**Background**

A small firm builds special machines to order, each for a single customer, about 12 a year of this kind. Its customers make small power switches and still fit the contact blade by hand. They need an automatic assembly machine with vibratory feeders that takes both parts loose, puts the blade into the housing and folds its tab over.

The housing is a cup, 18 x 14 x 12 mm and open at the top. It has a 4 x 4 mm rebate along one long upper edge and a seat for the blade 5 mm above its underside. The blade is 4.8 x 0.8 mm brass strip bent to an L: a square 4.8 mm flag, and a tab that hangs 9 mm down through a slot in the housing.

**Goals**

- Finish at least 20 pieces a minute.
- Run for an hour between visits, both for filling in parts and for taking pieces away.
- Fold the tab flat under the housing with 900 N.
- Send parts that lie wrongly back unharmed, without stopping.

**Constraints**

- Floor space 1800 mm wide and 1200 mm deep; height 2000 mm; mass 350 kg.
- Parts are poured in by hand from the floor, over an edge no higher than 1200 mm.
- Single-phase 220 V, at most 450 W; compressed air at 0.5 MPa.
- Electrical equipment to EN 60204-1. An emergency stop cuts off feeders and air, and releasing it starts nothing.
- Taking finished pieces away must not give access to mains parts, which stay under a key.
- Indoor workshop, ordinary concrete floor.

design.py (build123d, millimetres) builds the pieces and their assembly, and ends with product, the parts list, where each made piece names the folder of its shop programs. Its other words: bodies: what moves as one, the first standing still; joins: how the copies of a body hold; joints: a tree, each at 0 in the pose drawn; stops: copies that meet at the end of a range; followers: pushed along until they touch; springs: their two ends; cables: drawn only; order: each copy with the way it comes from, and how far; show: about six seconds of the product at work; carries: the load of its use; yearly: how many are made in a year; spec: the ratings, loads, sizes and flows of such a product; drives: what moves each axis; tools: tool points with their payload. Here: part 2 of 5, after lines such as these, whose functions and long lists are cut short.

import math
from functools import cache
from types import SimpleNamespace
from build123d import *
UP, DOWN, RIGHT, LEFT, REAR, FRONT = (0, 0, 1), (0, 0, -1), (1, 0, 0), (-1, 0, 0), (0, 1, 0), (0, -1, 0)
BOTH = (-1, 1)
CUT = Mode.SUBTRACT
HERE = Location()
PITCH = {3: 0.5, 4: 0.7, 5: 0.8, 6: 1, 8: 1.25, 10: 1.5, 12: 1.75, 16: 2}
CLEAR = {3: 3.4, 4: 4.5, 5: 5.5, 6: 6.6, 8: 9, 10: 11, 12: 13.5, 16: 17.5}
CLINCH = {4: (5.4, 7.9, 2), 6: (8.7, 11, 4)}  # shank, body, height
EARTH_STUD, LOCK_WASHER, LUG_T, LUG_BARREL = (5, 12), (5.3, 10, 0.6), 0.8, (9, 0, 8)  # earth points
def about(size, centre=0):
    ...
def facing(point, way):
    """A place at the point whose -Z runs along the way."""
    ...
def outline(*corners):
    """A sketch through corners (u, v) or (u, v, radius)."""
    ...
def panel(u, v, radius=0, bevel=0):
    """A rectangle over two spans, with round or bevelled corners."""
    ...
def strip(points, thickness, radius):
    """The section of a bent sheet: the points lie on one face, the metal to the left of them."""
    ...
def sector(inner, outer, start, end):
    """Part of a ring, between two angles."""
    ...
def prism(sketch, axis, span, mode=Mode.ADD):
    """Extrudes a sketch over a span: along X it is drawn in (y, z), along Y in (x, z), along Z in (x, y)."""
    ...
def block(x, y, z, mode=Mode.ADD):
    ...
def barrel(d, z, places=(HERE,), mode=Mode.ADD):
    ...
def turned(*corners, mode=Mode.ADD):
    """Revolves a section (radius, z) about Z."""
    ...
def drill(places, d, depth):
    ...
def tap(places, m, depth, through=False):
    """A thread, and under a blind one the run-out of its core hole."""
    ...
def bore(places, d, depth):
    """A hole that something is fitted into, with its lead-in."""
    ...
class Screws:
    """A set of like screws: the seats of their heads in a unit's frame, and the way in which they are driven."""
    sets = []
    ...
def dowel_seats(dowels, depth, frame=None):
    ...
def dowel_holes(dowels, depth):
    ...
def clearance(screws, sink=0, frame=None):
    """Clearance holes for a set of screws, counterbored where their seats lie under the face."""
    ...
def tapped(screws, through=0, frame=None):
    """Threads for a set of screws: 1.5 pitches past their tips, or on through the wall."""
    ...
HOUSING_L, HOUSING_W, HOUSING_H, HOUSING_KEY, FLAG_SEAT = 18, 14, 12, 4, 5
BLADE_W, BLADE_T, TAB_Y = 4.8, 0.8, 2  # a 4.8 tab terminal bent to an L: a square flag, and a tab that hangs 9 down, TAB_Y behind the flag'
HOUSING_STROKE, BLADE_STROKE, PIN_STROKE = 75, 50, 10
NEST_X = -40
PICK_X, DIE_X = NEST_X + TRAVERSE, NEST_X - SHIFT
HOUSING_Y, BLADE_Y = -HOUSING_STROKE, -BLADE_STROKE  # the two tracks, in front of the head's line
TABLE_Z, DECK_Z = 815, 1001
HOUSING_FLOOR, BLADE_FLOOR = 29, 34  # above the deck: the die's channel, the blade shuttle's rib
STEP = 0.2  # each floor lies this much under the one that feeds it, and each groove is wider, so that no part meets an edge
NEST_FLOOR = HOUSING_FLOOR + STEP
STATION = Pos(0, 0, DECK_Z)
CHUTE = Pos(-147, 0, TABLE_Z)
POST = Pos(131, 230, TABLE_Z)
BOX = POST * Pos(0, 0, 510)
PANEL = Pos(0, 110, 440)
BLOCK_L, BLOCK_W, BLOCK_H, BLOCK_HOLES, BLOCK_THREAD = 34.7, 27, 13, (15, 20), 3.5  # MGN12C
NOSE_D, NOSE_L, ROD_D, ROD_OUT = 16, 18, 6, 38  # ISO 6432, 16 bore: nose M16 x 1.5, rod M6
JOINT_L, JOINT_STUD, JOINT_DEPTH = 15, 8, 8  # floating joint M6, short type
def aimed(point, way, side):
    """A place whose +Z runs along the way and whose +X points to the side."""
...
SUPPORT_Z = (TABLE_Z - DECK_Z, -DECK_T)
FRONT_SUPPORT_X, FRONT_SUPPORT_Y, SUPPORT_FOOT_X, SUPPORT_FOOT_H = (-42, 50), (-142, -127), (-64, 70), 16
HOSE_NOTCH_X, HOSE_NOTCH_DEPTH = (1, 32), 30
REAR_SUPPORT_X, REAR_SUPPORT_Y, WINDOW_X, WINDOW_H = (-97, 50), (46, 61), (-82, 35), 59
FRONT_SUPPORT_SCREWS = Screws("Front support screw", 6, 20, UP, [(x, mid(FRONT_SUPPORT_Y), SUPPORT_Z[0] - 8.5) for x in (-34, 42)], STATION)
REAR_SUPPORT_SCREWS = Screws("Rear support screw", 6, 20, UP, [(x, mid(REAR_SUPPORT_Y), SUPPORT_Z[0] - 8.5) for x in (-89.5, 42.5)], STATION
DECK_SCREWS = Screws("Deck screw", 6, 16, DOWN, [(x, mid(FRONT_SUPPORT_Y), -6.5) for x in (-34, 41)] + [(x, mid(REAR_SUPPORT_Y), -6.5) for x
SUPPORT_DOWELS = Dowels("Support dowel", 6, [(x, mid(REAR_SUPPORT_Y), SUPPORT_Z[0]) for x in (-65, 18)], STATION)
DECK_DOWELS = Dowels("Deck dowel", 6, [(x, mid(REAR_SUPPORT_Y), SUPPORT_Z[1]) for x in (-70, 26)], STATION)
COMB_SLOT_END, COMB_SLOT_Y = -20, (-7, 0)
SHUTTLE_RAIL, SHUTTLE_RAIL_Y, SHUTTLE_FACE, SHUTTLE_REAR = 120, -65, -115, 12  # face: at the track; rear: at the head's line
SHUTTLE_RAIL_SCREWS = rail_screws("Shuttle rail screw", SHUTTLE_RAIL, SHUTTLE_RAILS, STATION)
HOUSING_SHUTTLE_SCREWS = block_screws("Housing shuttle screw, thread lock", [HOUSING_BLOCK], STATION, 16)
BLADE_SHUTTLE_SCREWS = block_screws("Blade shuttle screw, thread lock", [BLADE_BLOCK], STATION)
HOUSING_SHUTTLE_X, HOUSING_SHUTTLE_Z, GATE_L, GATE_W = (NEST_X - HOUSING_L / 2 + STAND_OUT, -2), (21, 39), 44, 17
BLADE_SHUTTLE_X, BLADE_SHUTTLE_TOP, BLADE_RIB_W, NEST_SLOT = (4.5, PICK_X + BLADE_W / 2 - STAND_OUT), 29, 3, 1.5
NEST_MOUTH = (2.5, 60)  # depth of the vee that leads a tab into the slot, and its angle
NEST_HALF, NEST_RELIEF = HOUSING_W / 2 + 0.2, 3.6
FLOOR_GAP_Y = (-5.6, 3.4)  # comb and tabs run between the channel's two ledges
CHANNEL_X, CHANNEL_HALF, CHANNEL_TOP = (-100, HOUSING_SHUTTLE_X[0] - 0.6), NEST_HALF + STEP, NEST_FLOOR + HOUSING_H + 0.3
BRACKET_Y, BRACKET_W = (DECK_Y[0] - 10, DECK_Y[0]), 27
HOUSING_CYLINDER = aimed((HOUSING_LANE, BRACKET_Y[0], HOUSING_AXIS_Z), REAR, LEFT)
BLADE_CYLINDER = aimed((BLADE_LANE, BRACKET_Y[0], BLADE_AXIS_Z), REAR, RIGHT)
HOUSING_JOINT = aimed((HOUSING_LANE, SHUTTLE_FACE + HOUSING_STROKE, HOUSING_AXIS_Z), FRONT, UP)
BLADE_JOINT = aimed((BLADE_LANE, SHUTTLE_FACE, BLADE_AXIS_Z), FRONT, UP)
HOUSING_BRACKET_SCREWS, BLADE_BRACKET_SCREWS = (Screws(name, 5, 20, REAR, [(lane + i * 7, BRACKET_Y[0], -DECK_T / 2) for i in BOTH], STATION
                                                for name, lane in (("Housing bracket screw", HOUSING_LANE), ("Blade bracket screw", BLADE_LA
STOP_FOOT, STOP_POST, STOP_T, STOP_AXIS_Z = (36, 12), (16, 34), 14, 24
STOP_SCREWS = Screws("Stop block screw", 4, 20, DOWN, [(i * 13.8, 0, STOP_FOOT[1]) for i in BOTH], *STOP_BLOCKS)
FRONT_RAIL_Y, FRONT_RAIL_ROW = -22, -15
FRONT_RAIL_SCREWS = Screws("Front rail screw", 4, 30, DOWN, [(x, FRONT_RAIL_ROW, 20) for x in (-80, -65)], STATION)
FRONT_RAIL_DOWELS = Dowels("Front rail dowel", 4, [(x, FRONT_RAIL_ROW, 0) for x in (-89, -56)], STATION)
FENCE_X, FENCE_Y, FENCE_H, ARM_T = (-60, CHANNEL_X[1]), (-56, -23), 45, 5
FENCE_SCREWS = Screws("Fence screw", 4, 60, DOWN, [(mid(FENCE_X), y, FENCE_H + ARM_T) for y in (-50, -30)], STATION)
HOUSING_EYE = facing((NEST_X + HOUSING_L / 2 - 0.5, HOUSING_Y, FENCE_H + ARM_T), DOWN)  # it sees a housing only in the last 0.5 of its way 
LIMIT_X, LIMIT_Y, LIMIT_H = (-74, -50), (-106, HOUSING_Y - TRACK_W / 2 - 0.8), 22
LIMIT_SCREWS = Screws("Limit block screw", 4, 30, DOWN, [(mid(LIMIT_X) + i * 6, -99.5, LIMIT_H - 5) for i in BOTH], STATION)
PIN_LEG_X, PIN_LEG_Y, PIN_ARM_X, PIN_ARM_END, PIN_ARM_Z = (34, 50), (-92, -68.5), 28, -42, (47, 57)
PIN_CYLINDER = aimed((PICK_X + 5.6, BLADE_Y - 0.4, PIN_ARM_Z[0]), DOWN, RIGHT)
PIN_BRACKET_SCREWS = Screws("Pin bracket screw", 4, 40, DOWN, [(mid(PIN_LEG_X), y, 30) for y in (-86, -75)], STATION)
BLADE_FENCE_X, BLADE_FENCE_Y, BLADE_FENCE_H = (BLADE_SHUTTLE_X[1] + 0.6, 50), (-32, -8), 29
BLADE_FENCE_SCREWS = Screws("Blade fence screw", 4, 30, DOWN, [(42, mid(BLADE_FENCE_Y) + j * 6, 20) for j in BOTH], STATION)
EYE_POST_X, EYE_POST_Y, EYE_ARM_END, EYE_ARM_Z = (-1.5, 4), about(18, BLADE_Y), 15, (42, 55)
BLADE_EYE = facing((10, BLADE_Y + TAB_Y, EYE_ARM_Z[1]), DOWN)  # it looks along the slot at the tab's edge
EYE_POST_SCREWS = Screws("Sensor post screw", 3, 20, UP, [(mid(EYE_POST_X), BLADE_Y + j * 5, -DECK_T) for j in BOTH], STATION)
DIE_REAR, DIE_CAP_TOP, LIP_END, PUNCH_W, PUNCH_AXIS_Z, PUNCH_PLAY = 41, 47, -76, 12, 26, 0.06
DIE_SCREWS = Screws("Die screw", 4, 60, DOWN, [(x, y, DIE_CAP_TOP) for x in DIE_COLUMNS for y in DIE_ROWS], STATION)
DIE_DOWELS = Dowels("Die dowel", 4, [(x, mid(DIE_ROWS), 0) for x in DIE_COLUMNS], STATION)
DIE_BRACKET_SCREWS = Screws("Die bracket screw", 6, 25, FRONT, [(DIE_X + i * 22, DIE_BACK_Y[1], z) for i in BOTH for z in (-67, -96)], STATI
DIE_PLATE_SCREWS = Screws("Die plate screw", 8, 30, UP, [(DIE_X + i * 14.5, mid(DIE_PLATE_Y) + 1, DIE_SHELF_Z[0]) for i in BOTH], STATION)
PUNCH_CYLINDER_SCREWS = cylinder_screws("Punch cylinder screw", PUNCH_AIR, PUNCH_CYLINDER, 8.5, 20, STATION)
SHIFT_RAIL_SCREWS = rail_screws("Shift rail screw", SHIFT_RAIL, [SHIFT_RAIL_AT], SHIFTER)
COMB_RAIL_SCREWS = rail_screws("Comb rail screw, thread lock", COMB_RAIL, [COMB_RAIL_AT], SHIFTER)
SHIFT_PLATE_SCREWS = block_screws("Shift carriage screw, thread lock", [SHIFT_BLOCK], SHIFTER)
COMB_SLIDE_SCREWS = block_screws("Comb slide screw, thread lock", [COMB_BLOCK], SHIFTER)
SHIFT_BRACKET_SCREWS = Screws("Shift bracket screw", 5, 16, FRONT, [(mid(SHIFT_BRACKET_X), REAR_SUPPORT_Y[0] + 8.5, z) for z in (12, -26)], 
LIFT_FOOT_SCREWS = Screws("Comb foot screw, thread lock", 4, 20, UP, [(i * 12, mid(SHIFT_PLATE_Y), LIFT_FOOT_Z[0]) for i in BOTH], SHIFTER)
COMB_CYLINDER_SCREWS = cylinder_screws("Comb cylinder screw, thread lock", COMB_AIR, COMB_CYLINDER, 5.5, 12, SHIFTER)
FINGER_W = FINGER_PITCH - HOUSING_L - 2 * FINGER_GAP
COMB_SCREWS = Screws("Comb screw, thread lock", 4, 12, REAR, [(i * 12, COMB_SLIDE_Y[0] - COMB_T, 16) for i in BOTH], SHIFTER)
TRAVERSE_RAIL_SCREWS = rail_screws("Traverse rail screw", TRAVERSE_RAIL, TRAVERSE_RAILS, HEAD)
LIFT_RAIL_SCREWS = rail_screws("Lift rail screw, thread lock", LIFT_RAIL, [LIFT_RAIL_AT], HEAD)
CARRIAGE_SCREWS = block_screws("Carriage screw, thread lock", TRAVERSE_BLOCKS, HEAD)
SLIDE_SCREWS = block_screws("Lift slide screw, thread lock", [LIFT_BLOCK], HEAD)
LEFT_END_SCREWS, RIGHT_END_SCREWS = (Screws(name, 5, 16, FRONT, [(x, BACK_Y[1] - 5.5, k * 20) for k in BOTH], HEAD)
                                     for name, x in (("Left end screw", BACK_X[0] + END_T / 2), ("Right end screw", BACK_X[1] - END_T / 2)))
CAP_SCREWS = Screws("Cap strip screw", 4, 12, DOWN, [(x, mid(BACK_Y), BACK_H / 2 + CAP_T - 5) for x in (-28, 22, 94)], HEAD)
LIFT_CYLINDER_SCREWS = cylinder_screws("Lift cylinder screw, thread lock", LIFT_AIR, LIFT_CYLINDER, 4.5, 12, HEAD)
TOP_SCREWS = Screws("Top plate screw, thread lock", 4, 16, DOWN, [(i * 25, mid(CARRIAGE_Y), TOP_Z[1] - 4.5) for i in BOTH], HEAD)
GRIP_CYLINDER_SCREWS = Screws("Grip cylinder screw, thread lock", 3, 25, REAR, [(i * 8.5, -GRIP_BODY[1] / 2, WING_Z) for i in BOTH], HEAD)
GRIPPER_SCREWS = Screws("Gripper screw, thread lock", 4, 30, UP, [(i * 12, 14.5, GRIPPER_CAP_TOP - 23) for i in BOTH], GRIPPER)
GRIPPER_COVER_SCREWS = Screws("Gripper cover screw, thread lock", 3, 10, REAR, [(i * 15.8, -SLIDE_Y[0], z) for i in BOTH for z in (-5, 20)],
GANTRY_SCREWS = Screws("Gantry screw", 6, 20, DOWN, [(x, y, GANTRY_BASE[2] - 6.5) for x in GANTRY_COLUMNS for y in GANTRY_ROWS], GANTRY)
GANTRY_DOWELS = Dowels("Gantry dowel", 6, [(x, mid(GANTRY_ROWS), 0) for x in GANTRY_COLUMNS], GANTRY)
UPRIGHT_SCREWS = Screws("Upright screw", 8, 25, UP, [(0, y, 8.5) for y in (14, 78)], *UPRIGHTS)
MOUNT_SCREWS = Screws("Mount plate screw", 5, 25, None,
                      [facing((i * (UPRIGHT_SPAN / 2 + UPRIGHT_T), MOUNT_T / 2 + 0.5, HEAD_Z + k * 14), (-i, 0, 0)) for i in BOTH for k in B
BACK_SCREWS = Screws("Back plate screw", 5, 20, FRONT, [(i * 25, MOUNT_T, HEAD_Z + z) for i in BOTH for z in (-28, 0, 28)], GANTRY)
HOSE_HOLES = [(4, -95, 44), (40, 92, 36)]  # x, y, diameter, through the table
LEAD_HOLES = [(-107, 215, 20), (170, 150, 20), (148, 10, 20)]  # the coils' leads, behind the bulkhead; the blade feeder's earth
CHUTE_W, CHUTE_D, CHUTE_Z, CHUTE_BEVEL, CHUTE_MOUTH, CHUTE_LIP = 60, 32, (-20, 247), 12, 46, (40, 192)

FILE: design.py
CHUTE_FOOT = ((-41, -5), (CHUTE_D / 2 + SHEET, 44), 8)
CHUTE_SCREWS = Screws("Chute screw", 5, 16, DOWN, [(x, 34, CHUTE_FOOT[2]) for x in (-33, -13)], CHUTE)

# ---------------------------------------------------------------- Operator box, post and lamp
BOX_W, BOX_D, BOX_H, BOX_RETURN, BOX_END_T = 300, 100, 220, 25, 3
POST_D, POST_WALL, FLANGE_D, FLANGE_T, POST_BORE = 48.3, 3.2, 80, 8, 36
POST_H = BOX.position.Z - BOX_H / 2 - TABLE_Z
FLANGE_HOLES = [(i * 23.5, j * 23.5) for i in BOTH for j in BOTH]
POST_SCREWS = Screws("Post screw", 6, 20, DOWN, [(x, y, FLANGE_T) for x, y in FLANGE_HOLES], POST)
BOX_SCREWS = Screws("Box screw", 6, 16, UP, [(x, y, -BOX_H / 2 - FLANGE_T) for x, y in FLANGE_HOLES], BOX)
BACK_COVER_SCREWS = Screws("Back cover screw", 4, 6, FRONT, [(i * 100, BOX_D / 2 + SHEET, k * 96) for i in BOTH for k in BOTH], BOX, head="ISO7380")
SCREEN_AT, SCREEN_BEZEL, SCREEN_GLASS, SCREEN_CUTOUT = (-26, 2), (204, 150), (150, 102), (192, 138)  # 7 inch panel
SCREEN_DEPTH, BUTTON_DEPTH = 30, 45
SCREEN = aimed((SCREEN_AT[0], -BOX_D / 2, SCREEN_AT[1]), FRONT, RIGHT)
BUTTONS, BUTTON_HOLE = [aimed((114, -BOX_D / 2, 1 + k * 60), FRONT, RIGHT) for k in (1, 0, -1)], 22.3  # IEC 60947-5-1, 22 mm
PORT_AT, PORT_D = (-90, 6), 36
LAMP_X, LAMP_BRACKET_Z, LAMP_BRACKET_T, POLE_D, POLE_Z, LAMP_D, LAMP_H, LAMP_NUT = 169, 63.5, 6, 24, (27, 277), 60, 150, (32, 15)
LAMP_LEAD_Z, GROMMET_HOLE = -5, 10.5

# ---------------------------------------------------------------- Inside the cabinet
# Bulkhead and mounting plate part it in two: all mains gear is behind them, under the rear door's lock; bin, air and the 24 V valves are in front
PANEL_T, PANEL_W, PANEL_H = 4, 370, 590  # it comes out through a door
BULKHEAD_T, BULKHEAD_LAP, BULKHEAD_EAR, PANEL_HOLE = 2, 10, 17, (172, 280)
PANEL_SCREWS = Screws("Mounting plate screw", 6, 12, REAR, [(i * PANEL_HOLE[0], -PANEL_T, k * PANEL_HOLE[1]) for k in BOTH for i in BOTH], PANEL)
DIN_L, DIN_W, DIN_H, DIN_ROWS = 340, 35, 7.5, (220, 50, -55)  # EN 60715 top-hat rail
DIN_SCREWS = Screws("Top-hat rail screw", 4, 6, FRONT, [(i * 160, 1, z) for z in DIN_ROWS for i in BOTH], PANEL, head="ISO7380")
# Gear on the rails: row, x, width, height, depth
GEAR = {"Breaker": (0, 125, 36, 82, 70), "Power supply": (0, 65, 40, 125, 105), "Contactor": (0, -5, 45, 77, 86), "Safety relay": (0, -70, 22.5, 100, 105),
        "PLC": (1, 50, 182, 90, 75), "Fibre amplifier": (1, -90, 10, 32, 70), "Terminal strip": (2, 0, 240, 48, 42)}
MANIFOLD_AT, VALVES, VALVE_COILS, VALVE_PITCH = aimed((10, -PANEL_T, 180), FRONT, RIGHT), 9, 14, 19
AIR_UNIT_AT = aimed((96, -PANEL_T, 40), FRONT, RIGHT)
CONTROLLERS = [aimed((x, 0, -205), REAR, LEFT) for x in (-110, -35, 40, 115)]
BOARD_AT, BOARD, STANDOFF_L = aimed((-57, -PANEL_T, 60), FRONT, RIGHT), (126, 70, 1.6), 12
MANIFOLD_EARS, AIR_UNIT_EARS, CONTROLLER_EARS = [(i * 102, 0) for i in BOTH], [(i * 40, 52) for i in BOTH], [(0, j * 63) for j in BOTH]
BOARD_PLUGS, BOARD_R = {"supply": (-46, 27), "inputs": (8.54, -27), "valves": (6, 27)}, 2  # the pins of a channel stand in line
CONTROLLER_H, SOLENOID_END = 110, 58
BOARD_HOLES, EAR_T = [(i * 58, j * 30) for i in BOTH for j in BOTH], 3
GEAR_EARS = [(MANIFOLD_AT, MANIFOLD_EARS), (AIR_UNIT_AT, AIR_UNIT_EARS), *((at, CONTROLLER_EARS) for at in CONTROLLERS)]
GEAR_SCREWS = Screws("Gear screw", 4, 8, None, [at * Pos(x, y, EAR_T) for at, ears in GEAR_EARS for x, y in ears], PANEL)
BOARD_SCREWS = Screws("Board screw", 3, 6, None, [BOARD_AT * Pos(x, y, STANDOFF_L - PANEL_T + BOARD[2]) for x, y in BOARD_HOLES], PANEL, head="ISO7380")
PANEL_EARTH = aimed((-155, 0, -110), REAR, RIGHT)
PANEL_PORTS, PANEL_PORT_D = [(-150, 135), (-150, -15)], 32  # for signals and earth only
DRAIN = (PANEL * AIR_UNIT_AT * Pos(0, -110, 28)).position  # the foot of the filter's bowl
# A closed duct takes the finished pieces from the chute down to the bin, which stands between the left rail and two stops
BIN = (200, 300, 220)
BIN_AT = Pos(1 + (BIN[0] - OPENING_W) / 2, -110, FLOOR_Z + FLOOR_T)
BIN_STOP = (30, 10, 6)  # leg, width, height
BIN_STOPS = [BIN_AT * Pos(BIN[0] / 2 + 1, j * (BIN[1] / 2 + 1), 0) * Rot(0, 0, turn) for j, turn in zip(BOTH, (-90, 0))]
DUCT, DUCT_W, DUCT_D, DUCT_WALL, DUCT_R = Pos(CHUTE.position.X, CHUTE.position.Y, 0), 70, 50, 1.5, 3
DUCT_Z = (BIN_AT.position.Z + BIN[2] + 10, leg_top(CABINET))
DUCT_BRACKET_T, DUCT_BRACKET_H, DUCT_BRACKET_FOOT = 2, 30, 24
DUCT_BRACKETS = [DUCT * Pos(DUCT_W / 2, PANEL.position.Y - PANEL_T, z) for z in (355, 712)]
DUCT_SCREWS = Screws("Duct screw", 4, 8, REAR, [(15, -DUCT_BRACKET_T, k * 8) for k in BOTH], *DUCT_BRACKETS)


# ================================================================ Made pieces: frames and cabinet
def square_tube(axis, span):
    prism(panel(about(TUBE), about(TUBE), TUBE_R), axis, span)
    prism(panel(about(TUBE - 2 * TUBE_WALL), about(TUBE - 2 * TUBE_WALL), TUBE_R - TUBE_WALL), axis, span, CUT)


def leg(stand):
    with BuildPart() as part:
        square_tube("Z", (0, leg_top(stand) - LEG_FOOT))
    return part.part


def frame_rail(length, hole_x, hole_d):
    """The hole in the upper wall vents the closed tube when it is welded."""
    with BuildPart() as part:
        square_tube("X", about(length))
        drill([Pos(hole_x, 0, TUBE / 2)], hole_d, 2 * TUBE_WALL)
    return part.part


def make_cabinet_leg():
    return leg(CABINET)


def make_left_leg():
    return leg(LEFT_STAND)


def make_right_leg():
    return leg(RIGHT_STAND)


def make_door_rail():
    return frame_rail(OPENING_W, PIVOT_X, RIVET_NUT[0])


def make_side_rail():
    return frame_rail(OPENING_D, 0, VENT_D)


def make_stand_rail():
    return frame_rail(LEFT_STAND.w - 2 * TUBE, 0, VENT_D)


def end_block(m):
    with BuildPart() as part:
        prism(panel(about(END_BLOCK), about(END_BLOCK), 4), "Z", (0, END_BLOCK_T))
        tap([Pos(0, 0, END_BLOCK_T)], m, END_BLOCK_T, through=True)
    return part.part


def make_foot_block():
    return end_block(16)


def make_top_block():
    return end_block(8)


def make_table():
    with BuildPart() as part:
        prism(panel(about(CABINET.w), about(CABINET.d), bevel=PLATE_BEVEL), "Z", (-PLATE_T, 0))
        chute = (TABLE.inverse() * CHUTE).position
        prism(panel(about(CHUTE_W + 3, chute.X), about(CHUTE_D + 6, chute.Y), 3), "Z", (-PLATE_T, 0), CUT)
        for x, y, d in (*HOSE_HOLES, *LEAD_HOLES, (POST.position.X, POST.position.Y, POST_BORE)):
            drill([Pos(x, y - CABINET.y, 0)], d, PLATE_T)
        clearance(PLATE_SCREWS[0], PLATE_T)
        clearance(REAR_SUPPORT_SCREWS, PLATE_T, TABLE)
        clearance(FRONT_SUPPORT_SCREWS, PLATE_T, TABLE)
        for screws in (RISER_BASE_SCREWS, GANTRY_SCREWS, CHUTE_SCREWS, POST_SCREWS):
            tapped(screws, PLATE_T, TABLE)
        dowel_seats(SUPPORT_DOWELS, PLATE_T, TABLE)
        dowel_seats(GANTRY_DOWELS, PLATE_T, TABLE)
    return part.part


def stand_plate(b, screws):
    with BuildPart() as part:
        prism(panel(about(STAND_PLATE), about(STAND_PLATE), bevel=PLATE_BEVEL), "Z", (-PLATE_T, 0))
        drill([Pos(b.x - b.stand.x, 0, 0)], 50, PLATE_T)  # for the magnet's lead
        clearance(screws, PLATE_T)
        clearance(b.mount_screws, PLATE_T, plate_frame(b.stand))
        tap(b.earth_screws.seen_from(plate_frame(b.stand))[1:], 5, 11.5)
    return part.part


def make_left_plate():
    return stand_plate(LARGE, PLATE_SCREWS[1])


def make_right_plate():
    return stand_plate(SMALL, PLATE_SCREWS[2])


def lead_level(b):
    """A bowl's lead leaves its stand between plate and rail."""
    return b.stand.top - PLATE_T - END_BLOCK_T / 2


def lead_entry(b):
    """Both bowls' leads enter the cabinet behind the bulkhead."""
    return b.stand.y if b is LARGE else 172


def side_panel(b, studs=()):
    with BuildPart() as part:
        block(about(SHEET), about(OPENING_D), about(OPENING_H))
        drill([facing((-SHEET, lead_entry(b) - CABINET.y, lead_level(b) - OPENING_Z), RIGHT)], GLAND_HOLE, 2 * SHEET)
        if studs:
            drill(studs, EARTH_STUD[0], SHEET)
    return part.part


def make_left_panel():
    return side_panel(LARGE)


def make_right_panel():
    return side_panel(SMALL, [Pos(-SIDE_PANEL_X, -CABINET.y, -OPENING_Z) * at for at in FRAME_EARTHS])


def make_floor_panel():
    with BuildPart() as part:
        block(about(OPENING_W), about(OPENING_D), (0, FLOOR_T))
        drill([Pos(x, y - CABINET.y, FLOOR_T) for x, y in INLETS], GLAND_HOLE, FLOOR_T)
        drill([Pos(DRAIN.X, DRAIN.Y - CABINET.y, FLOOR_T)], GROMMET_HOLE, FLOOR_T)
    return part.part


def make_door():
    """A pan with four flanges and open corners."""
    front, rear = DOOR_Y
    corner = 4 * DOOR_T
    with BuildPart() as part:
        prism(strip([(-DOOR_W / 2, rear), (-DOOR_W / 2, front), (DOOR_W / 2, front), (DOOR_W / 2, rear)], DOOR_T, DOOR_T), "Z", about(DOOR_H - corner))
        prism(strip([(rear, DOOR_H / 2), (front, DOOR_H / 2), (front, -DOOR_H / 2), (rear, -DOOR_H / 2)], DOOR_T, DOOR_T), "X", about(DOOR_W - corner))
        drill([Pos(PIVOT_X, 0, DOOR_H / 2)], PIVOT_D + 0.3, DOOR_H)
        prism(panel(about(LATCH_W + 0.4, LATCH_X), about(LATCH_H + 0.4), 1), "Y", (front, front + DOOR_T), CUT)
        clearance(LATCH_SCREWS)
        drill([DOOR_EARTH], EARTH_STUD[0], DOOR_T)
    return part.part


def make_door_stop():
    with BuildPart() as part:
        prism(outline((0, -DOOR_STOP[2] / 2), (DOOR_STOP[0], -DOOR_STOP[2] / 2, 4), (DOOR_STOP[0], DOOR_STOP[2] / 2, 4), (0, DOOR_STOP[2] / 2)), "Y", (0, DOOR_STOP[1]))
    return part.part


def make_bulkhead():
    """Welded between the side rails; the mounting plate closes its window."""
    side, rail, level = SIDE_PANEL_X - SHEET / 2 - WELD_GAP, OPENING_W / 2, OPENING_H / 2
    low, top = FLOOR_Z + FLOOR_T + WELD_GAP - OPENING_Z, TABLE_Z - PLATE_T - 1 - OPENING_Z
    x, z = PANEL_W / 2 - BULKHEAD_LAP, PANEL_H / 2 - BULKHEAD_LAP
    with BuildPart() as part:
        block(about(2 * rail), (0, BULKHEAD_T), (low, top))
        block(about(2 * side), (0, BULKHEAD_T), about(2 * level))
        for wide, high in ((x, z - BULKHEAD_EAR), (x - BULKHEAD_EAR, z)):
            prism(panel(about(2 * wide), about(2 * high), 3), "Y", (0, BULKHEAD_T), CUT)
        drill(PANEL_SCREWS.places, CLINCH[6][0], PANEL_SCREWS.length)
    return part.part


def make_duct():
    with BuildPart() as part:
        prism(panel(about(DUCT_W), about(DUCT_D), DUCT_R), "Z", DUCT_Z)
        prism(panel(about(DUCT_W - 2 * DUCT_WALL), about(DUCT_D - 2 * DUCT_WALL), DUCT_R - DUCT_WALL), "Z", DUCT_Z, CUT)
    return part.part


def make_duct_bracket():
    reach = DUCT_BRACKETS[0].position.Y - DUCT.position.Y + DUCT_D / 4
    with BuildPart() as part:
        prism(strip([(DUCT_BRACKET_FOOT, 0), (0, 0), (0, -reach)], DUCT_BRACKET_T, DUCT_BRACKET_T), "Z", about(DUCT_BRACKET_H))
        clearance(DUCT_SCREWS)
    return part.part


def make_bin_stop():
    leg, width, height = BIN_STOP
    with BuildPart() as part:
        prism(outline((0, 0), (0, -leg, 2), (width, -leg, 2), (width, width, 4), (-leg, width, 2), (-leg, 0, 2)), "Z", (0, height))
    return part.part


def make_mounting_plate():
    with BuildPart() as part:
        prism(panel(about(PANEL_W), about(PANEL_H), 5), "Y", (-PANEL_T, 0))
        clearance(PANEL_SCREWS)
        tapped(DIN_SCREWS, PANEL_T)
        tapped(GEAR_SCREWS, PANEL_T)
        tapped(DUCT_SCREWS, PANEL_T, PANEL)
        drill([PANEL_EARTH], EARTH_STUD[0], PANEL_T)
        drill(BOARD_SCREWS.places, 4.2, 2 * STANDOFF_L)  # self-clinching standoffs M3
        drill([facing((x, 0, z), FRONT) for x, z in PANEL_PORTS], PANEL_PORT_D, PANEL_T)
    return part.part


def make_valve_board():
    with BuildPart() as part:
        prism(panel(about(BOARD[0]), about(BOARD[1]), BOARD_R), "Z", (0, BOARD[2]))
        drill([Pos(x, y, BOARD[2]) for x, y in BOARD_HOLES], 3.2, BOARD[2])
    return part.part


# ================================================================ Made pieces: bowl feeders, each in two sizes
def recess_section(b):
    return [(RECESS_D / 2 + 2, b.base), (RECESS_D / 2, b.base - RECESS_DEPTH, 4), (0, b.base - RECESS_DEPTH)]


def make_drive_base(b):
    with BuildPart() as part:
        spigot = b.cover / 2 - SHEET
        turned((0, 0), (b.d / 2, 0), (b.d / 2, b.flange), (spigot, b.flange), (spigot, b.base), *recess_section(b))
        drill([b.gland], LEAD_HOLE, b.base)
        drill([b.gland], 16, 12)  # M16 x 1.5
        tap(b.earth_screws.places[:1], 5, 11.5)
        tap(b.studs, 12, b.base, through=True)
        tap([at * facing((0, 0, 0), UP) for at in b.mounts], 8, 14)
        tap(b.post_screws.seen_from(b.frame)[:6], 8, b.post_screws.length + 2)
        tapped(b.cover_screws, frame=b.frame)
    return part.part


def make_spring_post(b):
    """Carries a pack of leaves on its leaning face, on the base or, turned over, under the disc."""
    foot = -b.gap / 2
    lip = (b.seat * Pos(0, -b.clamp_h / 2, 0)).position
    heel = (b.seat * Pos(0, b.clamp_h / 2, 0)).position
    tail = b.post_back - POST_TAIL
    with BuildPart() as part:
        prism(outline((heel.Y, foot), (heel.Y, heel.Z), (lip.Y, lip.Z), (b.post_back, lip.Z), (b.post_back, foot + POST_FOOT, 7.5), (tail, foot + POST_FOOT),
                      (tail, foot)), "X", about(b.leaf[1]))
        tapped(b.leaf_bolts)
        clearance(b.post_screws)
    return part.part


def make_leaf(b):
    """Waisted between its clamps, because the bowl's twist also bends a leaning leaf on edge"""
    with BuildPart() as part:
        prism(panel(about(b.leaf[1]), about(b.leaf[0]), 3), "Z", (0, b.leaf[2]))
        with BuildSketch():
            with PolarLocations(b.waist / 2 + LEAF_WAIST_R, 2):
                Circle(LEAF_WAIST_R)
        extrude(amount=b.leaf[2], mode=CUT)
        drill([Pos(i * b.holes[1] / 2, j * b.holes[0] / 2, b.leaf[2]) for i in BOTH for j in BOTH], CLEAR[b.m], b.leaf[2])
    return part.part


def leaf_bar(b, thickness):
    with BuildPart() as part:
        prism(panel(about(b.leaf[1]), about(b.clamp_h), 3), "Z", (0, thickness))
        drill([Pos(i * b.holes[1] / 2, 0, thickness) for i in BOTH], CLEAR[b.m], thickness)
    return part.part


def make_leaf_spacer(b):
    return leaf_bar(b, LEAF_SPACER_T)


def make_leaf_clamp(b):
    return leaf_bar(b, LEAF_CLAMP_T)


def make_top_disc(b):
    with BuildPart() as part:
        barrel(b.d, (-b.disc, 0))
        tap(b.post_screws.seen_from(b.bowl_frame)[6:], 8, POST_FOOT + b.disc, through=True)
        tapped(b.armature_screws, b.disc, b.bowl_frame)
        tapped(b.centre_bolt, b.disc)
    return part.part


def cover_span(b):
    return b.flange, b.top - b.disc - COVER_GAP


def make_drive_cover(b):
    """One of two half shells, so that it comes off with the bowl in place."""
    with BuildPart() as part:
        prism(sector(b.cover / 2 - SHEET, b.cover / 2, *COVER_ARC), "Z", cover_span(b))
        clearance(b.cover_screws)
    return part.part


def make_bowl_floor(b):
    """The spiral's first stretch lies in a notch of the rim, is welded there and so grows out of the floor without an edge."""
    sunk = math.ceil(360 * (SPIRAL_T + STEP) / b.pitch)
    with BuildPart() as part:
        barrel(2 * b.wall - WELD_GAP, (0, BOWL_FLOOR))
        drill([Pos(0, 0, BOWL_FLOOR)], FLOOR_HOLE, BOWL_FLOOR)
        prism(sector(b.wall - SPIRAL_W - 2 * WELD_GAP, b.bowl / 2, b.spiral_start - 0.05, b.spiral_start + sunk), "Z", (0, BOWL_FLOOR), CUT)
    return part.part


def make_bowl_hub():
    with BuildPart() as part:
        barrel(HUB_D, (0, HUB_H))
        drill([Pos(0, 0, HUB_H)], CLEAR[16], HUB_H)
    return part.part


def cone_profile(b):
    """The cone's inside, from its centre to its rim; it is spun as a dish and lies upside down in the bowl."""
    return [(CLEAR[b.bolt] / 2, 0), (CONE_FLAT, 0), (b.bowl / 2 - BOWL_WALL - SPIRAL_W - 12, HUB_H)]


def make_bowl_cone(b):
    with BuildPart() as part:
        revolve(Pos(0, 0, CONE_T) * (Plane.XZ * strip(cone_profile(b)[::-1], CONE_T, 10)), Axis.Z)
    return part.part


def wall_notch(b):
    """Two angles and the height of the sill."""
    return b.notch[0] + 270, b.notch[1] + 270, b.track - b.drop


def make_bowl_wall(b):
    """Rolled and butt welded; the outlet passes through the notch."""
    *angles, sill = wall_notch(b)
    with BuildPart() as part:
        prism(sector(b.bowl / 2 - BOWL_WALL, b.bowl / 2, *WALL_ARC), "Z", (0, b.rim))
        prism(sector(b.bowl / 2 - 5, b.bowl / 2 + 5, *angles), "Z", (sill, b.rim), CUT)
    return part.part


def spiral_radius(b):
    return b.wall - WELD_GAP - SPIRAL_W / 2


def make_spiral(b):
    """The whole track in one flat bar, wound on edge."""
    with BuildPart() as part:
        with BuildLine():
            Helix(b.pitch, b.pitch * b.turns, spiral_radius(b))
        with BuildSketch(Plane.XZ):
            with Locations((spiral_radius(b), 0)):
                Rectangle(SPIRAL_W, SPIRAL_T)
        sweep(is_frenet=True)
    return part.part


def make_wiper():
    """A wedge with its point at the wall; it sweeps parts that stand too high back into the bowl."""
    toe, heel = about(WIPER_L)
    with BuildPart() as part:
        prism(outline((toe, 0, TOE_R), (heel, 0, 0.5), (heel, WIPER_REACH, 2)), "Z", (0, WIPER_T))
    return part.part


def ring_outline(*corners):
    """A sketch through corners (radius, angle): arcs about the origin between those of one radius, lines between the others."""
    with BuildSketch() as sketch:
        with BuildLine():
            for (r, start), (next_r, end) in zip(corners, corners[1:] + corners[:1]):
                if r == next_r:
                    CenterArc((0, 0), r, start, end - start)
                else:
                    Line(Vector(r, 0).rotate(Axis.Z, start), Vector(next_r, 0).rotate(Axis.Z, end))
        make_face()
    return sketch.sketch


def ledge_edge(b, ledge, angles, last):
    """The inner edge of a selector: full width, cut back to a ledge along the wall, and widened again to the last width."""
    full = b.wall - WELD_GAP - SPIRAL_W
    return list(zip((full, full, b.wall - ledge, b.wall - ledge, b.wall - last, b.wall - last), (0, *angles, SELECTOR_ARC)))


def make_narrowing():
    outer = LARGE.wall - WELD_GAP
    with BuildPart() as part:
        prism(ring_outline(*ledge_edge(LARGE, HOUSING_LEDGE, LEDGE_ANGLES, SPIRAL_W), (outer, SELECTOR_ARC), (outer, 0)), "Z", (-SELECTOR_T, 0))
    return part.part


def make_key_rib():
    (toe, knee, heel), outer, inner = KEY_RIB_ANGLES, LARGE.wall - 0.05, LARGE.wall - KEY_RIB_W
    with BuildPart() as part:
        prism(ring_outline((outer, toe), (outer - TOE_R, toe), (inner, knee), (inner, heel), (outer, heel)), "Z", (HOUSING_H - KEY_RIB_T, HOUSING_H))
    return part.part


def make_blade_selector(gutter=True):
    """The slot takes a tab that leans in the gutter, and narrows toward the outlet."""
    wall, (start, taper) = SMALL.wall, DROP_SLOT_ANGLES
    with BuildPart() as part:
        prism(ring_outline(*ledge_edge(SMALL, BLADE_SELECTOR_LEDGE, BLADE_LEDGE_ANGLES, OUTLET_RAIL_W), (wall - TAB_SLOT, SELECTOR_ARC), (wall - DROP_SLOT, taper),
                           (wall - DROP_SLOT, start), (wall - WELD_GAP, start), (wall - WELD_GAP, 0)), "Z", (-SELECTOR_T, 0))
        if gutter:
            turned((wall - SMALL.gutter / math.tan(math.radians(GUTTER_BANK)), 0), (wall, -SMALL.gutter), (wall, 0), mode=CUT)
    return part.part


def outlet_span(b):
    return 0, b.outlet[1] - b.outlet[0]


def make_housing_outlet():
    """The floor and the inner cheek, which is flared so that the throat at the wall's end is 16 wide."""
    (_, end), (length, flare), cheek = outlet_span(LARGE), OUTLET_MOUTH, OUTLET_GROOVE_W / 2
    with BuildPart() as part:
        block((0, end), about(OUTLET_W), (-LARGE.drop, 0))
        prism(outline((0, cheek + flare), (length, cheek), (end, cheek), (end, OUTLET_W / 2), (0, OUTLET_W / 2)), "Z", (0, LARGE.rim - LARGE.track))
    return part.part


def make_blade_outlet():
    """The blades' flags slide on it while their tabs hang in the slit."""
    with BuildPart() as part:
        block(outlet_span(SMALL), (-BOWL_WALL, OUTLET_RAIL_W), (-SMALL.drop, 0))
        block(outlet_span(SMALL), (0, OUTLET_SLOT), (-TAB_DEPTH, 0), CUT)
    return part.part


def outlet_fence(b, y):
    """It stands on the outlet's outer edge and carries the bowl's wall on."""
    with BuildPart() as part:
        block(outlet_span(b), y, (0, b.rim - b.track))
    return part.part


def make_housing_outlet_fence():
    return outlet_fence(LARGE, (-OUTLET_W / 2, HOUSING_FENCE_T - OUTLET_W / 2))


def make_outlet_fence():
    return outlet_fence(SMALL, (-BOWL_WALL, 0))


# ================================================================ Made pieces: linear feeders
def lead_holes(z):
    barrel(COIL_LEAD_HOLE, z, [Pos(COIL_LEAD_X, j * COIL_LEAD_Y, 0) for j in BOTH], CUT)


def make_riser_base():
    with BuildPart() as part:
        prism(panel(about(RISER_L), about(RISER_W), bevel=2), "Z", (0, RISER_BASE_T))
        clearance(RISER_BASE_SCREWS, RISER_BASE_T)
        clearance(RISER_PLATE_SCREWS, RISER_BASE_T)
    return part.part

def make_riser_plate():
    top = RISER_BASE_T + RISER_PLATE_H
    with BuildPart() as part:
        block(about(RISER_L), (-RISER_T, 0), (RISER_BASE_T, top))
        prism(panel(about(RISER_RELIEF), (RISER_BASE_T + 7, top + 10), 7), "Y", (-1, 0), CUT)
        with BuildSketch() as slots:
            with Locations(*[(i * RISER_SLOT_X, RISER_SLOT_Z) for i in BOTH]):
                SlotCenterToCenter(RISER_SLOT_TRAVEL, CLEAR[6], rotation=90)
        prism(slots.sketch, "Y", (-RISER_T, 0), CUT)
        tapped(RISER_PLATE_SCREWS)
    return part.part


def make_riser_slide():
    with BuildPart() as part:
        block(about(RISER_L), (0, RISER_T), RISER_SLIDE_Z)
        prism(panel(about(RISER_RELIEF), (RISER_SLIDE_Z[0] - 10, RISER_SLIDE_Z[1] - 6), 7), "Y", (0, 1), CUT)
        drill([facing((0, RISER_T, RISER_SLIDE_Z[1] - RISER_MARK[1]), FRONT)], RISER_MARK[0], RISER_T)
        tapped(RISER_CLAMP_SCREWS, RISER_T)
        tapped(RISER_TOP_SCREWS)
    return part.part


def make_riser_top():
    with BuildPart() as part:
        prism(panel(about(RISER_L), about(RISER_W), bevel=2), "Z", RISER_TOP_Z)
        prism(panel(about(EARTH_NOTCH[0]), (-RISER_W, EARTH_NOTCH[1] - RISER_W / 2), 4.5), "Z", RISER_TOP_Z, CUT)
        clearance(RISER_TOP_SCREWS, RISER_TOP_T)
        tapped(EARTH_SCREWS)
        tapped(SLEEVE_SCREWS, RISER_TOP_T)
        tapped(FEEDER_SCREWS, RISER_TOP_T)
        lead_holes(RISER_TOP_Z)
    return part.part


def make_feeder_base():
    (rear, front), half = FEEDER_BASE_X, RISER_W / 2
    with BuildPart() as part:
        prism(outline((rear, -half), (front - 6, -half), (front, 6 - half), (front, half - 6), (front - 6, half), (rear, half)), "Z", (-FEEDER_BASE_T, 0))
        clearance(SLEEVE_SCREWS)
        clearance(FEEDER_SCREWS, FEEDER_BASE_T)
        clearance(SPRING_FOOT_SCREWS, FEEDER_BASE_T)
        lead_holes((-FEEDER_BASE_T, 0))
    return part.part


def make_sleeve():
    with BuildPart() as part:
        barrel(SLEEVE_D, (-SLEEVE_H, 0))
        drill([HERE], CLEAR[6], SLEEVE_H)
    return part.part


def spring_x(end, z, outward=0):
    """Where the rear (0) or the front (1) spring lies at a height."""
    return SPRING_X[end] - SLOPE * z + BOTH[end] * outward / math.cos(math.radians(FEEDER_LEAN))


def spring_foot(end):
    inner = SPRING_X[end] - BOTH[end] * SPRING_FOOT_L
    with BuildPart() as part:
        prism(outline((spring_x(end, 0), 0), (spring_x(end, SPRING_FOOT_H), SPRING_FOOT_H), (inner, SPRING_FOOT_H), (inner, 0)), "Y", about(SPRING_W))
        tapped(FOOT_SPRING_SCREWS)
        tapped(SPRING_FOOT_SCREWS, SPRING_FOOT_H)
    return part.part


def make_rear_spring_foot():
    return spring_foot(0)


def make_front_spring_foot():
    return spring_foot(1)


def make_counterweight():
    (low, high), (belly, bottom), (post, top) = WEIGHT_Z, WEIGHT_BELLY, WEIGHT_POST
    with BuildPart() as part:
        prism(outline((spring_x(0, low), low), (belly[0], low, 4.5), (belly[0], bottom), (belly[1], bottom), (belly[1], low - 8), (spring_x(1, low), low),
                      (spring_x(1, high), high),
                      (post[1], high, 4.5), (post[1], top), (post[0], top), (post[0], high, 4.5), (spring_x(0, high), high)), "Y", about(WEIGHT_W))
        tapped(WEIGHT_SPRING_SCREWS)
        tapped(SIDE_PLATE_SCREWS)
        clearance(COIL_SCREWS)
        for j in BOTH:
            block(about(COIL_LEAD_HOLE, COIL_LEAD_X), about(COIL_LEAD_HOLE, j * COIL_LEAD_Y), (bottom, top), CUT)
    return part.part


def make_side_plate():
    low, high = SIDE_PLATE_Z
    with BuildPart() as part:
        prism(outline(*[(spring_x(end, z, SIDE_PLATE_MARGIN), z, 3) for end, z in ((0, low), (1, low), (1, high), (0, high))]), "Y", about(SIDE_PLATE_T))
        drill([facing((x, -SIDE_PLATE_T, z), REAR) for x, z in SIDE_PLATE_HOLES], CLEAR[5], 2 * SIDE_PLATE_T)
    return part.part


def make_carrier():
    low, high = CARRIER_Z
    with BuildPart() as part:
        prism(outline(*[(spring_x(end, z, ISOLATOR_T), z) for end, z in ((0, low), (1, low), (1, high), (0, high))]), "Y", about(SPRING_W))
        tapped(CARRIER_SPRING_SCREWS)
        tapped(TRACK_PLATE_SCREWS, 6)
        clearance(KEEPER_SCREWS, 6)
    return part.part


def feeder_strip(rows, thickness):
    """A leaf is a flexure: clamped at both ends, it rests straight and bends only while the track shakes."""
    with BuildPart() as part:
        prism(panel(about(SPRING_W), (rows[0] - CLAMP_H / 2, rows[-1] + CLAMP_H / 2), 1), "Z", (0, thickness))
        drill([Pos(j * SPRING_HOLES / 2, row, thickness) for row in rows for j in BOTH], CLEAR[4], thickness)
    return part.part


def make_isolating_leaf():
    return feeder_strip(SPRING_ROWS[:2], ISOLATOR_T)


def make_drive_leaf():
    return feeder_strip(SPRING_ROWS[1:], DRIVE_LEAF_T)


def make_spring_clamp():
    return feeder_strip([0], CLAMP_T)


def make_track_plate():
    with BuildPart() as part:
        prism(panel(TRACK_PLATE_X, about(SPRING_W), bevel=2), "Z", TRACK_PLATE_Z)
        clearance(TRACK_PLATE_SCREWS, 6)
        tapped(TRACK_SCREWS, 4)
        dowel_seats(TRACK_DOWELS, TRACK_PLATE_Z[1] - TRACK_PLATE_Z[0])
    return part.part


def track_side(x, inner, side):
    """The plan of one side of a track, flared where the bowl feeds it."""
    (entry, end), (length, flare), outer = x, TRACK_MOUTH, side * TRACK_W / 2
    return outline(*[(entry, outer), (entry, inner + side * flare), (entry + length, inner), (end, inner), (end, outer)][::side])


def track_cover(x, y, z, lip):
    """Its first end is turned up, so that no part butts on it."""
    (entry, end), (length, rise) = x, lip
    prism(strip([(entry + COVER_T / 2, z + rise), (entry + length, z), (end, z)], COVER_T, BEND_R), "Y", y)


def make_housing_track():
    """The flares end just above the floor, which is ground straight through."""
    (entry, _), foot, sill = HOUSING_TRACK_X, TRACK_PLATE_Z[1], HOUSING_TRACK_FLOOR + 2 * STEP
    with BuildPart() as part:
        block(HOUSING_TRACK_X, about(TRACK_W), (foot, sill))
        block(HOUSING_TRACK_X, about(GROOVE_W), (HOUSING_TRACK_FLOOR, sill), CUT)
        for side in BOTH:
            prism(track_side(HOUSING_TRACK_X, side * GROOVE_W / 2, side), "Z", (sill, HOUSING_TRACK_TOP))
        block((entry, entry + TRACK_RELIEF[0]), about(TRACK_W), (foot, foot + TRACK_RELIEF[1]), CUT)
        bore([facing((HOUSING_TRACK_X[1] - SIGHT_HOLE[1], -TRACK_W / 2, HOUSING_TRACK_FLOOR + SIGHT_HOLE[2]), REAR)], SIGHT_HOLE[0], TRACK_W / 2)
        clearance(TRACK_SCREWS, 30)
        tapped(HOUSING_COVER_SCREWS)
    return part.part


def make_housing_cover():
    with BuildPart() as part:
        track_cover(HOUSING_TRACK_X, (2, TRACK_W / 2), HOUSING_TRACK_TOP, HOUSING_LIP)
        clearance(HOUSING_COVER_SCREWS)
    return part.part


def make_blade_ledge():
    """The blades hang on it by their flags."""
    with BuildPart() as part:
        prism(track_side(BLADE_TRACK_X, TAB_SLOT / 2 - TAB_Y, 1), "Z", (TRACK_PLATE_Z[1], BLADE_LEDGE))
        clearance(TRACK_SCREWS, 10)
        dowel_holes(TRACK_DOWELS, BLADE_LEDGE - TRACK_PLATE_Z[1])
    return part.part


def make_blade_guide():
    with BuildPart() as part:
        prism(track_side(BLADE_TRACK_X, -TAB_SLOT / 2 - TAB_Y, -1), "Z", (TRACK_PLATE_Z[1], BLADE_TRACK_TOP))
        clearance(TRACK_SCREWS, 10)
        dowel_holes(TRACK_DOWELS, BLADE_TRACK_TOP - TRACK_PLATE_Z[1])
        tapped(BLADE_COVER_SCREWS)
    return part.part


def make_blade_cover():
    """Ends short of the stop pin."""
    with BuildPart() as part:
        track_cover((BLADE_TRACK_X[0], BLADE_TRACK_X[1] - 6), (-TRACK_W / 2, 3), BLADE_TRACK_TOP, BLADE_LIP)
        clearance(BLADE_COVER_SCREWS)
    return part.part


# ================================================================ Made pieces: supports, shuttles and channel
def make_front_support():
    (left, right), (foot, top), ears = FRONT_SUPPORT_X, SUPPORT_Z, SUPPORT_FOOT_X
    step = foot + SUPPORT_FOOT_H
    with BuildPart() as part:
        prism(outline((ears[0], foot), (ears[1], foot), (ears[1], step), (right, step, 3.5), (right, top), (left, top), (left, step, 3.5), (ears[0], step)), "Y",
              FRONT_SUPPORT_Y)
        prism(panel(HOSE_NOTCH_X, (top - HOSE_NOTCH_DEPTH, top + 10), 3.5), "Y", FRONT_SUPPORT_Y, CUT)
        tapped(FRONT_SUPPORT_SCREWS)
        tapped(DECK_SCREWS)
    return part.part


def make_rear_support():
    sill = SUPPORT_Z[0] + SUPPORT_FOOT_H
    with BuildPart() as part:
        block(REAR_SUPPORT_X, REAR_SUPPORT_Y, SUPPORT_Z)
        prism(panel(WINDOW_X, (sill, sill + WINDOW_H), 8), "Y", REAR_SUPPORT_Y, CUT)
        tapped(REAR_SUPPORT_SCREWS)
        tapped(DECK_SCREWS)
        tapped(DIE_BRACKET_SCREWS, 4)
        tapped(SHIFT_RAIL_SCREWS, frame=STATION)
        clearance(SHIFT_BRACKET_SCREWS, 7, STATION)
        dowel_holes(SUPPORT_DOWELS, SUPPORT_FOOT_H)
        dowel_seats(DECK_DOWELS, 14)
    return part.part


def make_deck():
    (left, right), (front, rear), (step_x, step_y) = DECK_X, DECK_Y, DECK_STEP
    with BuildPart() as part:
        prism(outline((step_x, front), (right, front), (right, rear), (left, rear), (left, step_y), (step_x, step_y, 7)), "Z", (-DECK_T, 0))
        prism(panel((left - 10, COMB_SLOT_END), COMB_SLOT_Y, 3.2), "Z", (-DECK_T, 0), CUT)
        clearance(DECK_SCREWS, 7)
        clearance(EYE_POST_SCREWS)
        for screws in (SHUTTLE_RAIL_SCREWS, STOP_SCREWS, FRONT_RAIL_SCREWS, FENCE_SCREWS, LIMIT_SCREWS, PIN_BRACKET_SCREWS, BLADE_FENCE_SCREWS, DIE_SCREWS):
            tapped(screws, 8, STATION)
        tapped(HOUSING_BRACKET_SCREWS)
        tapped(BLADE_BRACKET_SCREWS)
        dowel_holes(DECK_DOWELS, DECK_T)
        dowel_seats(FRONT_RAIL_DOWELS, DECK_T)
        dowel_seats(DIE_DOWELS, DECK_T)
    return part.part


def joint_thread(joint, m=6, stud=JOINT_STUD):
    """The thread for a floating joint's stud."""
    tap([joint], m, stud + 1.5 * PITCH[m])


def nose_hole(cylinder):
    bore([cylinder * Rot(180, 0, 0)], NOSE_D + 0.5, NOSE_L)


def make_housing_shuttle():
    """Its pocket takes one housing from the track and is the nest; its long flank then bars the track."""
    (left, right), (low, top), face = HOUSING_SHUTTLE_X, HOUSING_SHUTTLE_Z, HOUSING_JOINT.position.Y
    back, side = NEST_X + HOUSING_L / 2, [(left, NEST_HALF + FUNNEL[1]), (left + FUNNEL[0], NEST_HALF)]
    with BuildPart() as part:
        prism(outline((left, face - GATE_L), (left + GATE_W, face - GATE_L), (left + GATE_W, face, 3.5), (right, face), (right, SHUTTLE_REAR), (left, SHUTTLE_REAR)),
              "Z", (BLOCK_H, top))
        block((left, right), (-12, SHUTTLE_REAR), (BLOCK_H, low), CUT)
        prism(outline(*[(x, -y) for x, y in side], (back - 2, -NEST_HALF), (back - 2, NEST_HALF), *side[::-1]), "Z", (NEST_FLOOR, top), CUT)
        prism(panel((back - NEST_RELIEF, back), about(2 * NEST_HALF + NEST_RELIEF), 1.7), "Z", (NEST_FLOOR, top), CUT)  # frees the housing's corners
        prism(panel((left - 10, back + FINGER_W + 4), FLOOR_GAP_Y, 3.2), "Z", (low, top), CUT)
        clearance(HOUSING_SHUTTLE_SCREWS, 20)
        joint_thread(HOUSING_JOINT)
    return part.part


def make_blade_shuttle(mouth=True):
    """One blade hangs in the slot by its flag; the rib is narrower than the blade, so that the jaws reach its edges."""
    length = (SHUTTLE_FACE, SHUTTLE_REAR - BLADE_STROKE)
    with BuildPart() as part:
        block(BLADE_SHUTTLE_X, length, (BLOCK_H, BLADE_SHUTTLE_TOP))
        block(about(BLADE_RIB_W, PICK_X), (BLADE_Y - 10, length[1]), (BLADE_SHUTTLE_TOP, BLADE_FLOOR))
        with BuildSketch() as slot:
            with Locations((BLADE_Y + TAB_Y, BLADE_FLOOR)):
                SlotCenterToCenter(2 * TAB_DEPTH, NEST_SLOT, rotation=90)
        prism(slot.sketch, "X", (PICK_X - BLADE_W / 2, BLADE_SHUTTLE_X[1]), CUT)
        if mouth:
            face, y, (depth, angle) = BLADE_SHUTTLE_X[1], BLADE_Y + TAB_Y, NEST_MOUTH
            half, foot = depth * math.tan(math.radians(angle / 2)), BLADE_FLOOR - TAB_DEPTH
            prism(outline((face, y - half), (face, y + half), (face - depth, y)), "Z", (foot, BLADE_FLOOR), CUT)
            with Locations(aimed((face - depth / 2, y, foot), LEFT, UP)):
                Cone(half, 0, depth, mode=CUT)
        clearance(BLADE_SHUTTLE_SCREWS, 10)
        joint_thread(BLADE_JOINT)
    return part.part


def cylinder_bracket(cylinder, screws, foot, tie_holes=()):
    with BuildPart() as part:
        prism(panel(about(BRACKET_W, cylinder.position.X), (foot, cylinder.position.Z + 13), bevel=2), "Y", BRACKET_Y)
        nose_hole(cylinder)
        clearance(screws)
        for z in tie_holes:
            drill([facing((cylinder.position.X, BRACKET_Y[0], z), REAR)], CLEAR[6], BRACKET_Y[1] - BRACKET_Y[0])
    return part.part


def make_housing_bracket():
    return cylinder_bracket(HOUSING_CYLINDER, HOUSING_BRACKET_SCREWS, -DECK_T)


def make_blade_bracket():
    return cylinder_bracket(BLADE_CYLINDER, BLADE_BRACKET_SCREWS, -DECK_T - 15, tie_holes=[-DECK_T - 7.5])


def make_stop_block():
    (foot, step), (post, top) = STOP_FOOT, STOP_POST
    with BuildPart() as part:
        prism(outline((-foot / 2, 0), (foot / 2, 0), (foot / 2, step), (post / 2, step, 2.2), (post / 2, top), (-post / 2, top), (-post / 2, step, 2.2),
                      (-foot / 2, step)), "Y", about(STOP_T))
        drill([facing((0, -STOP_T / 2, STOP_AXIS_Z), REAR)], 10, STOP_T)  # M10 x 1
        clearance(STOP_SCREWS)
    return part.part


def make_front_rail():
    with BuildPart() as part:
        block(CHANNEL_X, (FRONT_RAIL_Y, FLOOR_GAP_Y[0]), (0, CHANNEL_TOP - 0.5))
        block(CHANNEL_X, (-CHANNEL_HALF, 0), (HOUSING_FLOOR, CHANNEL_TOP), CUT)
        clearance(FRONT_RAIL_SCREWS, 30)
        dowel_holes(FRONT_RAIL_DOWELS, 10)
    return part.part


def make_housing_fence():
    """Keeps the housing in the shuttle's pocket on its way."""
    with BuildPart() as part:
        block(FENCE_X, FENCE_Y, (0, FENCE_H))
        clearance(FENCE_SCREWS)
    return part.part


def make_sensor_arm():
    eye = HOUSING_EYE.position
    with BuildPart() as part:
        prism(outline((FENCE_X[0], FENCE_Y[1], 2), (FENCE_X[0], FENCE_Y[0], 5), (eye.X - 7, eye.Y - 7, 5), (eye.X + 7, eye.Y - 7, 5), (eye.X + 7, eye.Y + 7, 5),
                      (FENCE_X[1], FENCE_Y[0] + 4, 5), (FENCE_X[1], FENCE_Y[1], 2)), "Z", (FENCE_H, FENCE_H + ARM_T))
        clearance(FENCE_SCREWS)
        tap([HOUSING_EYE], 6, ARM_T, through=True)
    return part.part


def make_limit_block():
    """Stands just clear of the shaking track and keeps its end from being pushed aside."""
    with BuildPart() as part:
        block(LIMIT_X, LIMIT_Y, (0, LIMIT_H))
        clearance(LIMIT_SCREWS, 5)
    return part.part


def make_pin_bracket():
    with BuildPart() as part:
        block(PIN_LEG_X, PIN_LEG_Y, (0, PIN_ARM_Z[0]))
        prism(panel((PIN_ARM_X, PIN_LEG_X[1]), (PIN_LEG_Y[0], PIN_ARM_END)), "Z", PIN_ARM_Z)
        drill([PIN_CYLINDER], 10, PIN_ARM_Z[1] - PIN_ARM_Z[0])  # M10 x 1
        clearance(PIN_BRACKET_SCREWS, 30)
    return part.part


def make_blade_fence():
    with BuildPart() as part:
        block(BLADE_FENCE_X, BLADE_FENCE_Y, (0, BLADE_FENCE_H))
        clearance(BLADE_FENCE_SCREWS, 10)
    return part.part


def make_sensor_post():
    (left, right), (low, top) = EYE_POST_X, EYE_ARM_Z
    with BuildPart() as part:
        prism(outline((left, 0), (right, 0), (right, low, 3.2), (EYE_ARM_END, low), (EYE_ARM_END, top), (left, top)), "Y", EYE_POST_Y)
        tapped(EYE_POST_SCREWS)
        tap([BLADE_EYE], 4, top - low + 2, through=True)
    return part.part


# ================================================================ Made pieces: bending die
def make_die_base():
    with BuildPart() as part:
        block(CHANNEL_X, (FLOOR_GAP_Y[1], DIE_REAR), (0, HOUSING_FLOOR))
        block(about(PUNCH_W, DIE_X), (0, DIE_REAR), (HOUSING_FLOOR - PUNCH_W, HOUSING_FLOOR), CUT)
        clearance(DIE_SCREWS)
        dowel_holes(DIE_DOWELS, HOUSING_FLOOR)
    return part.part
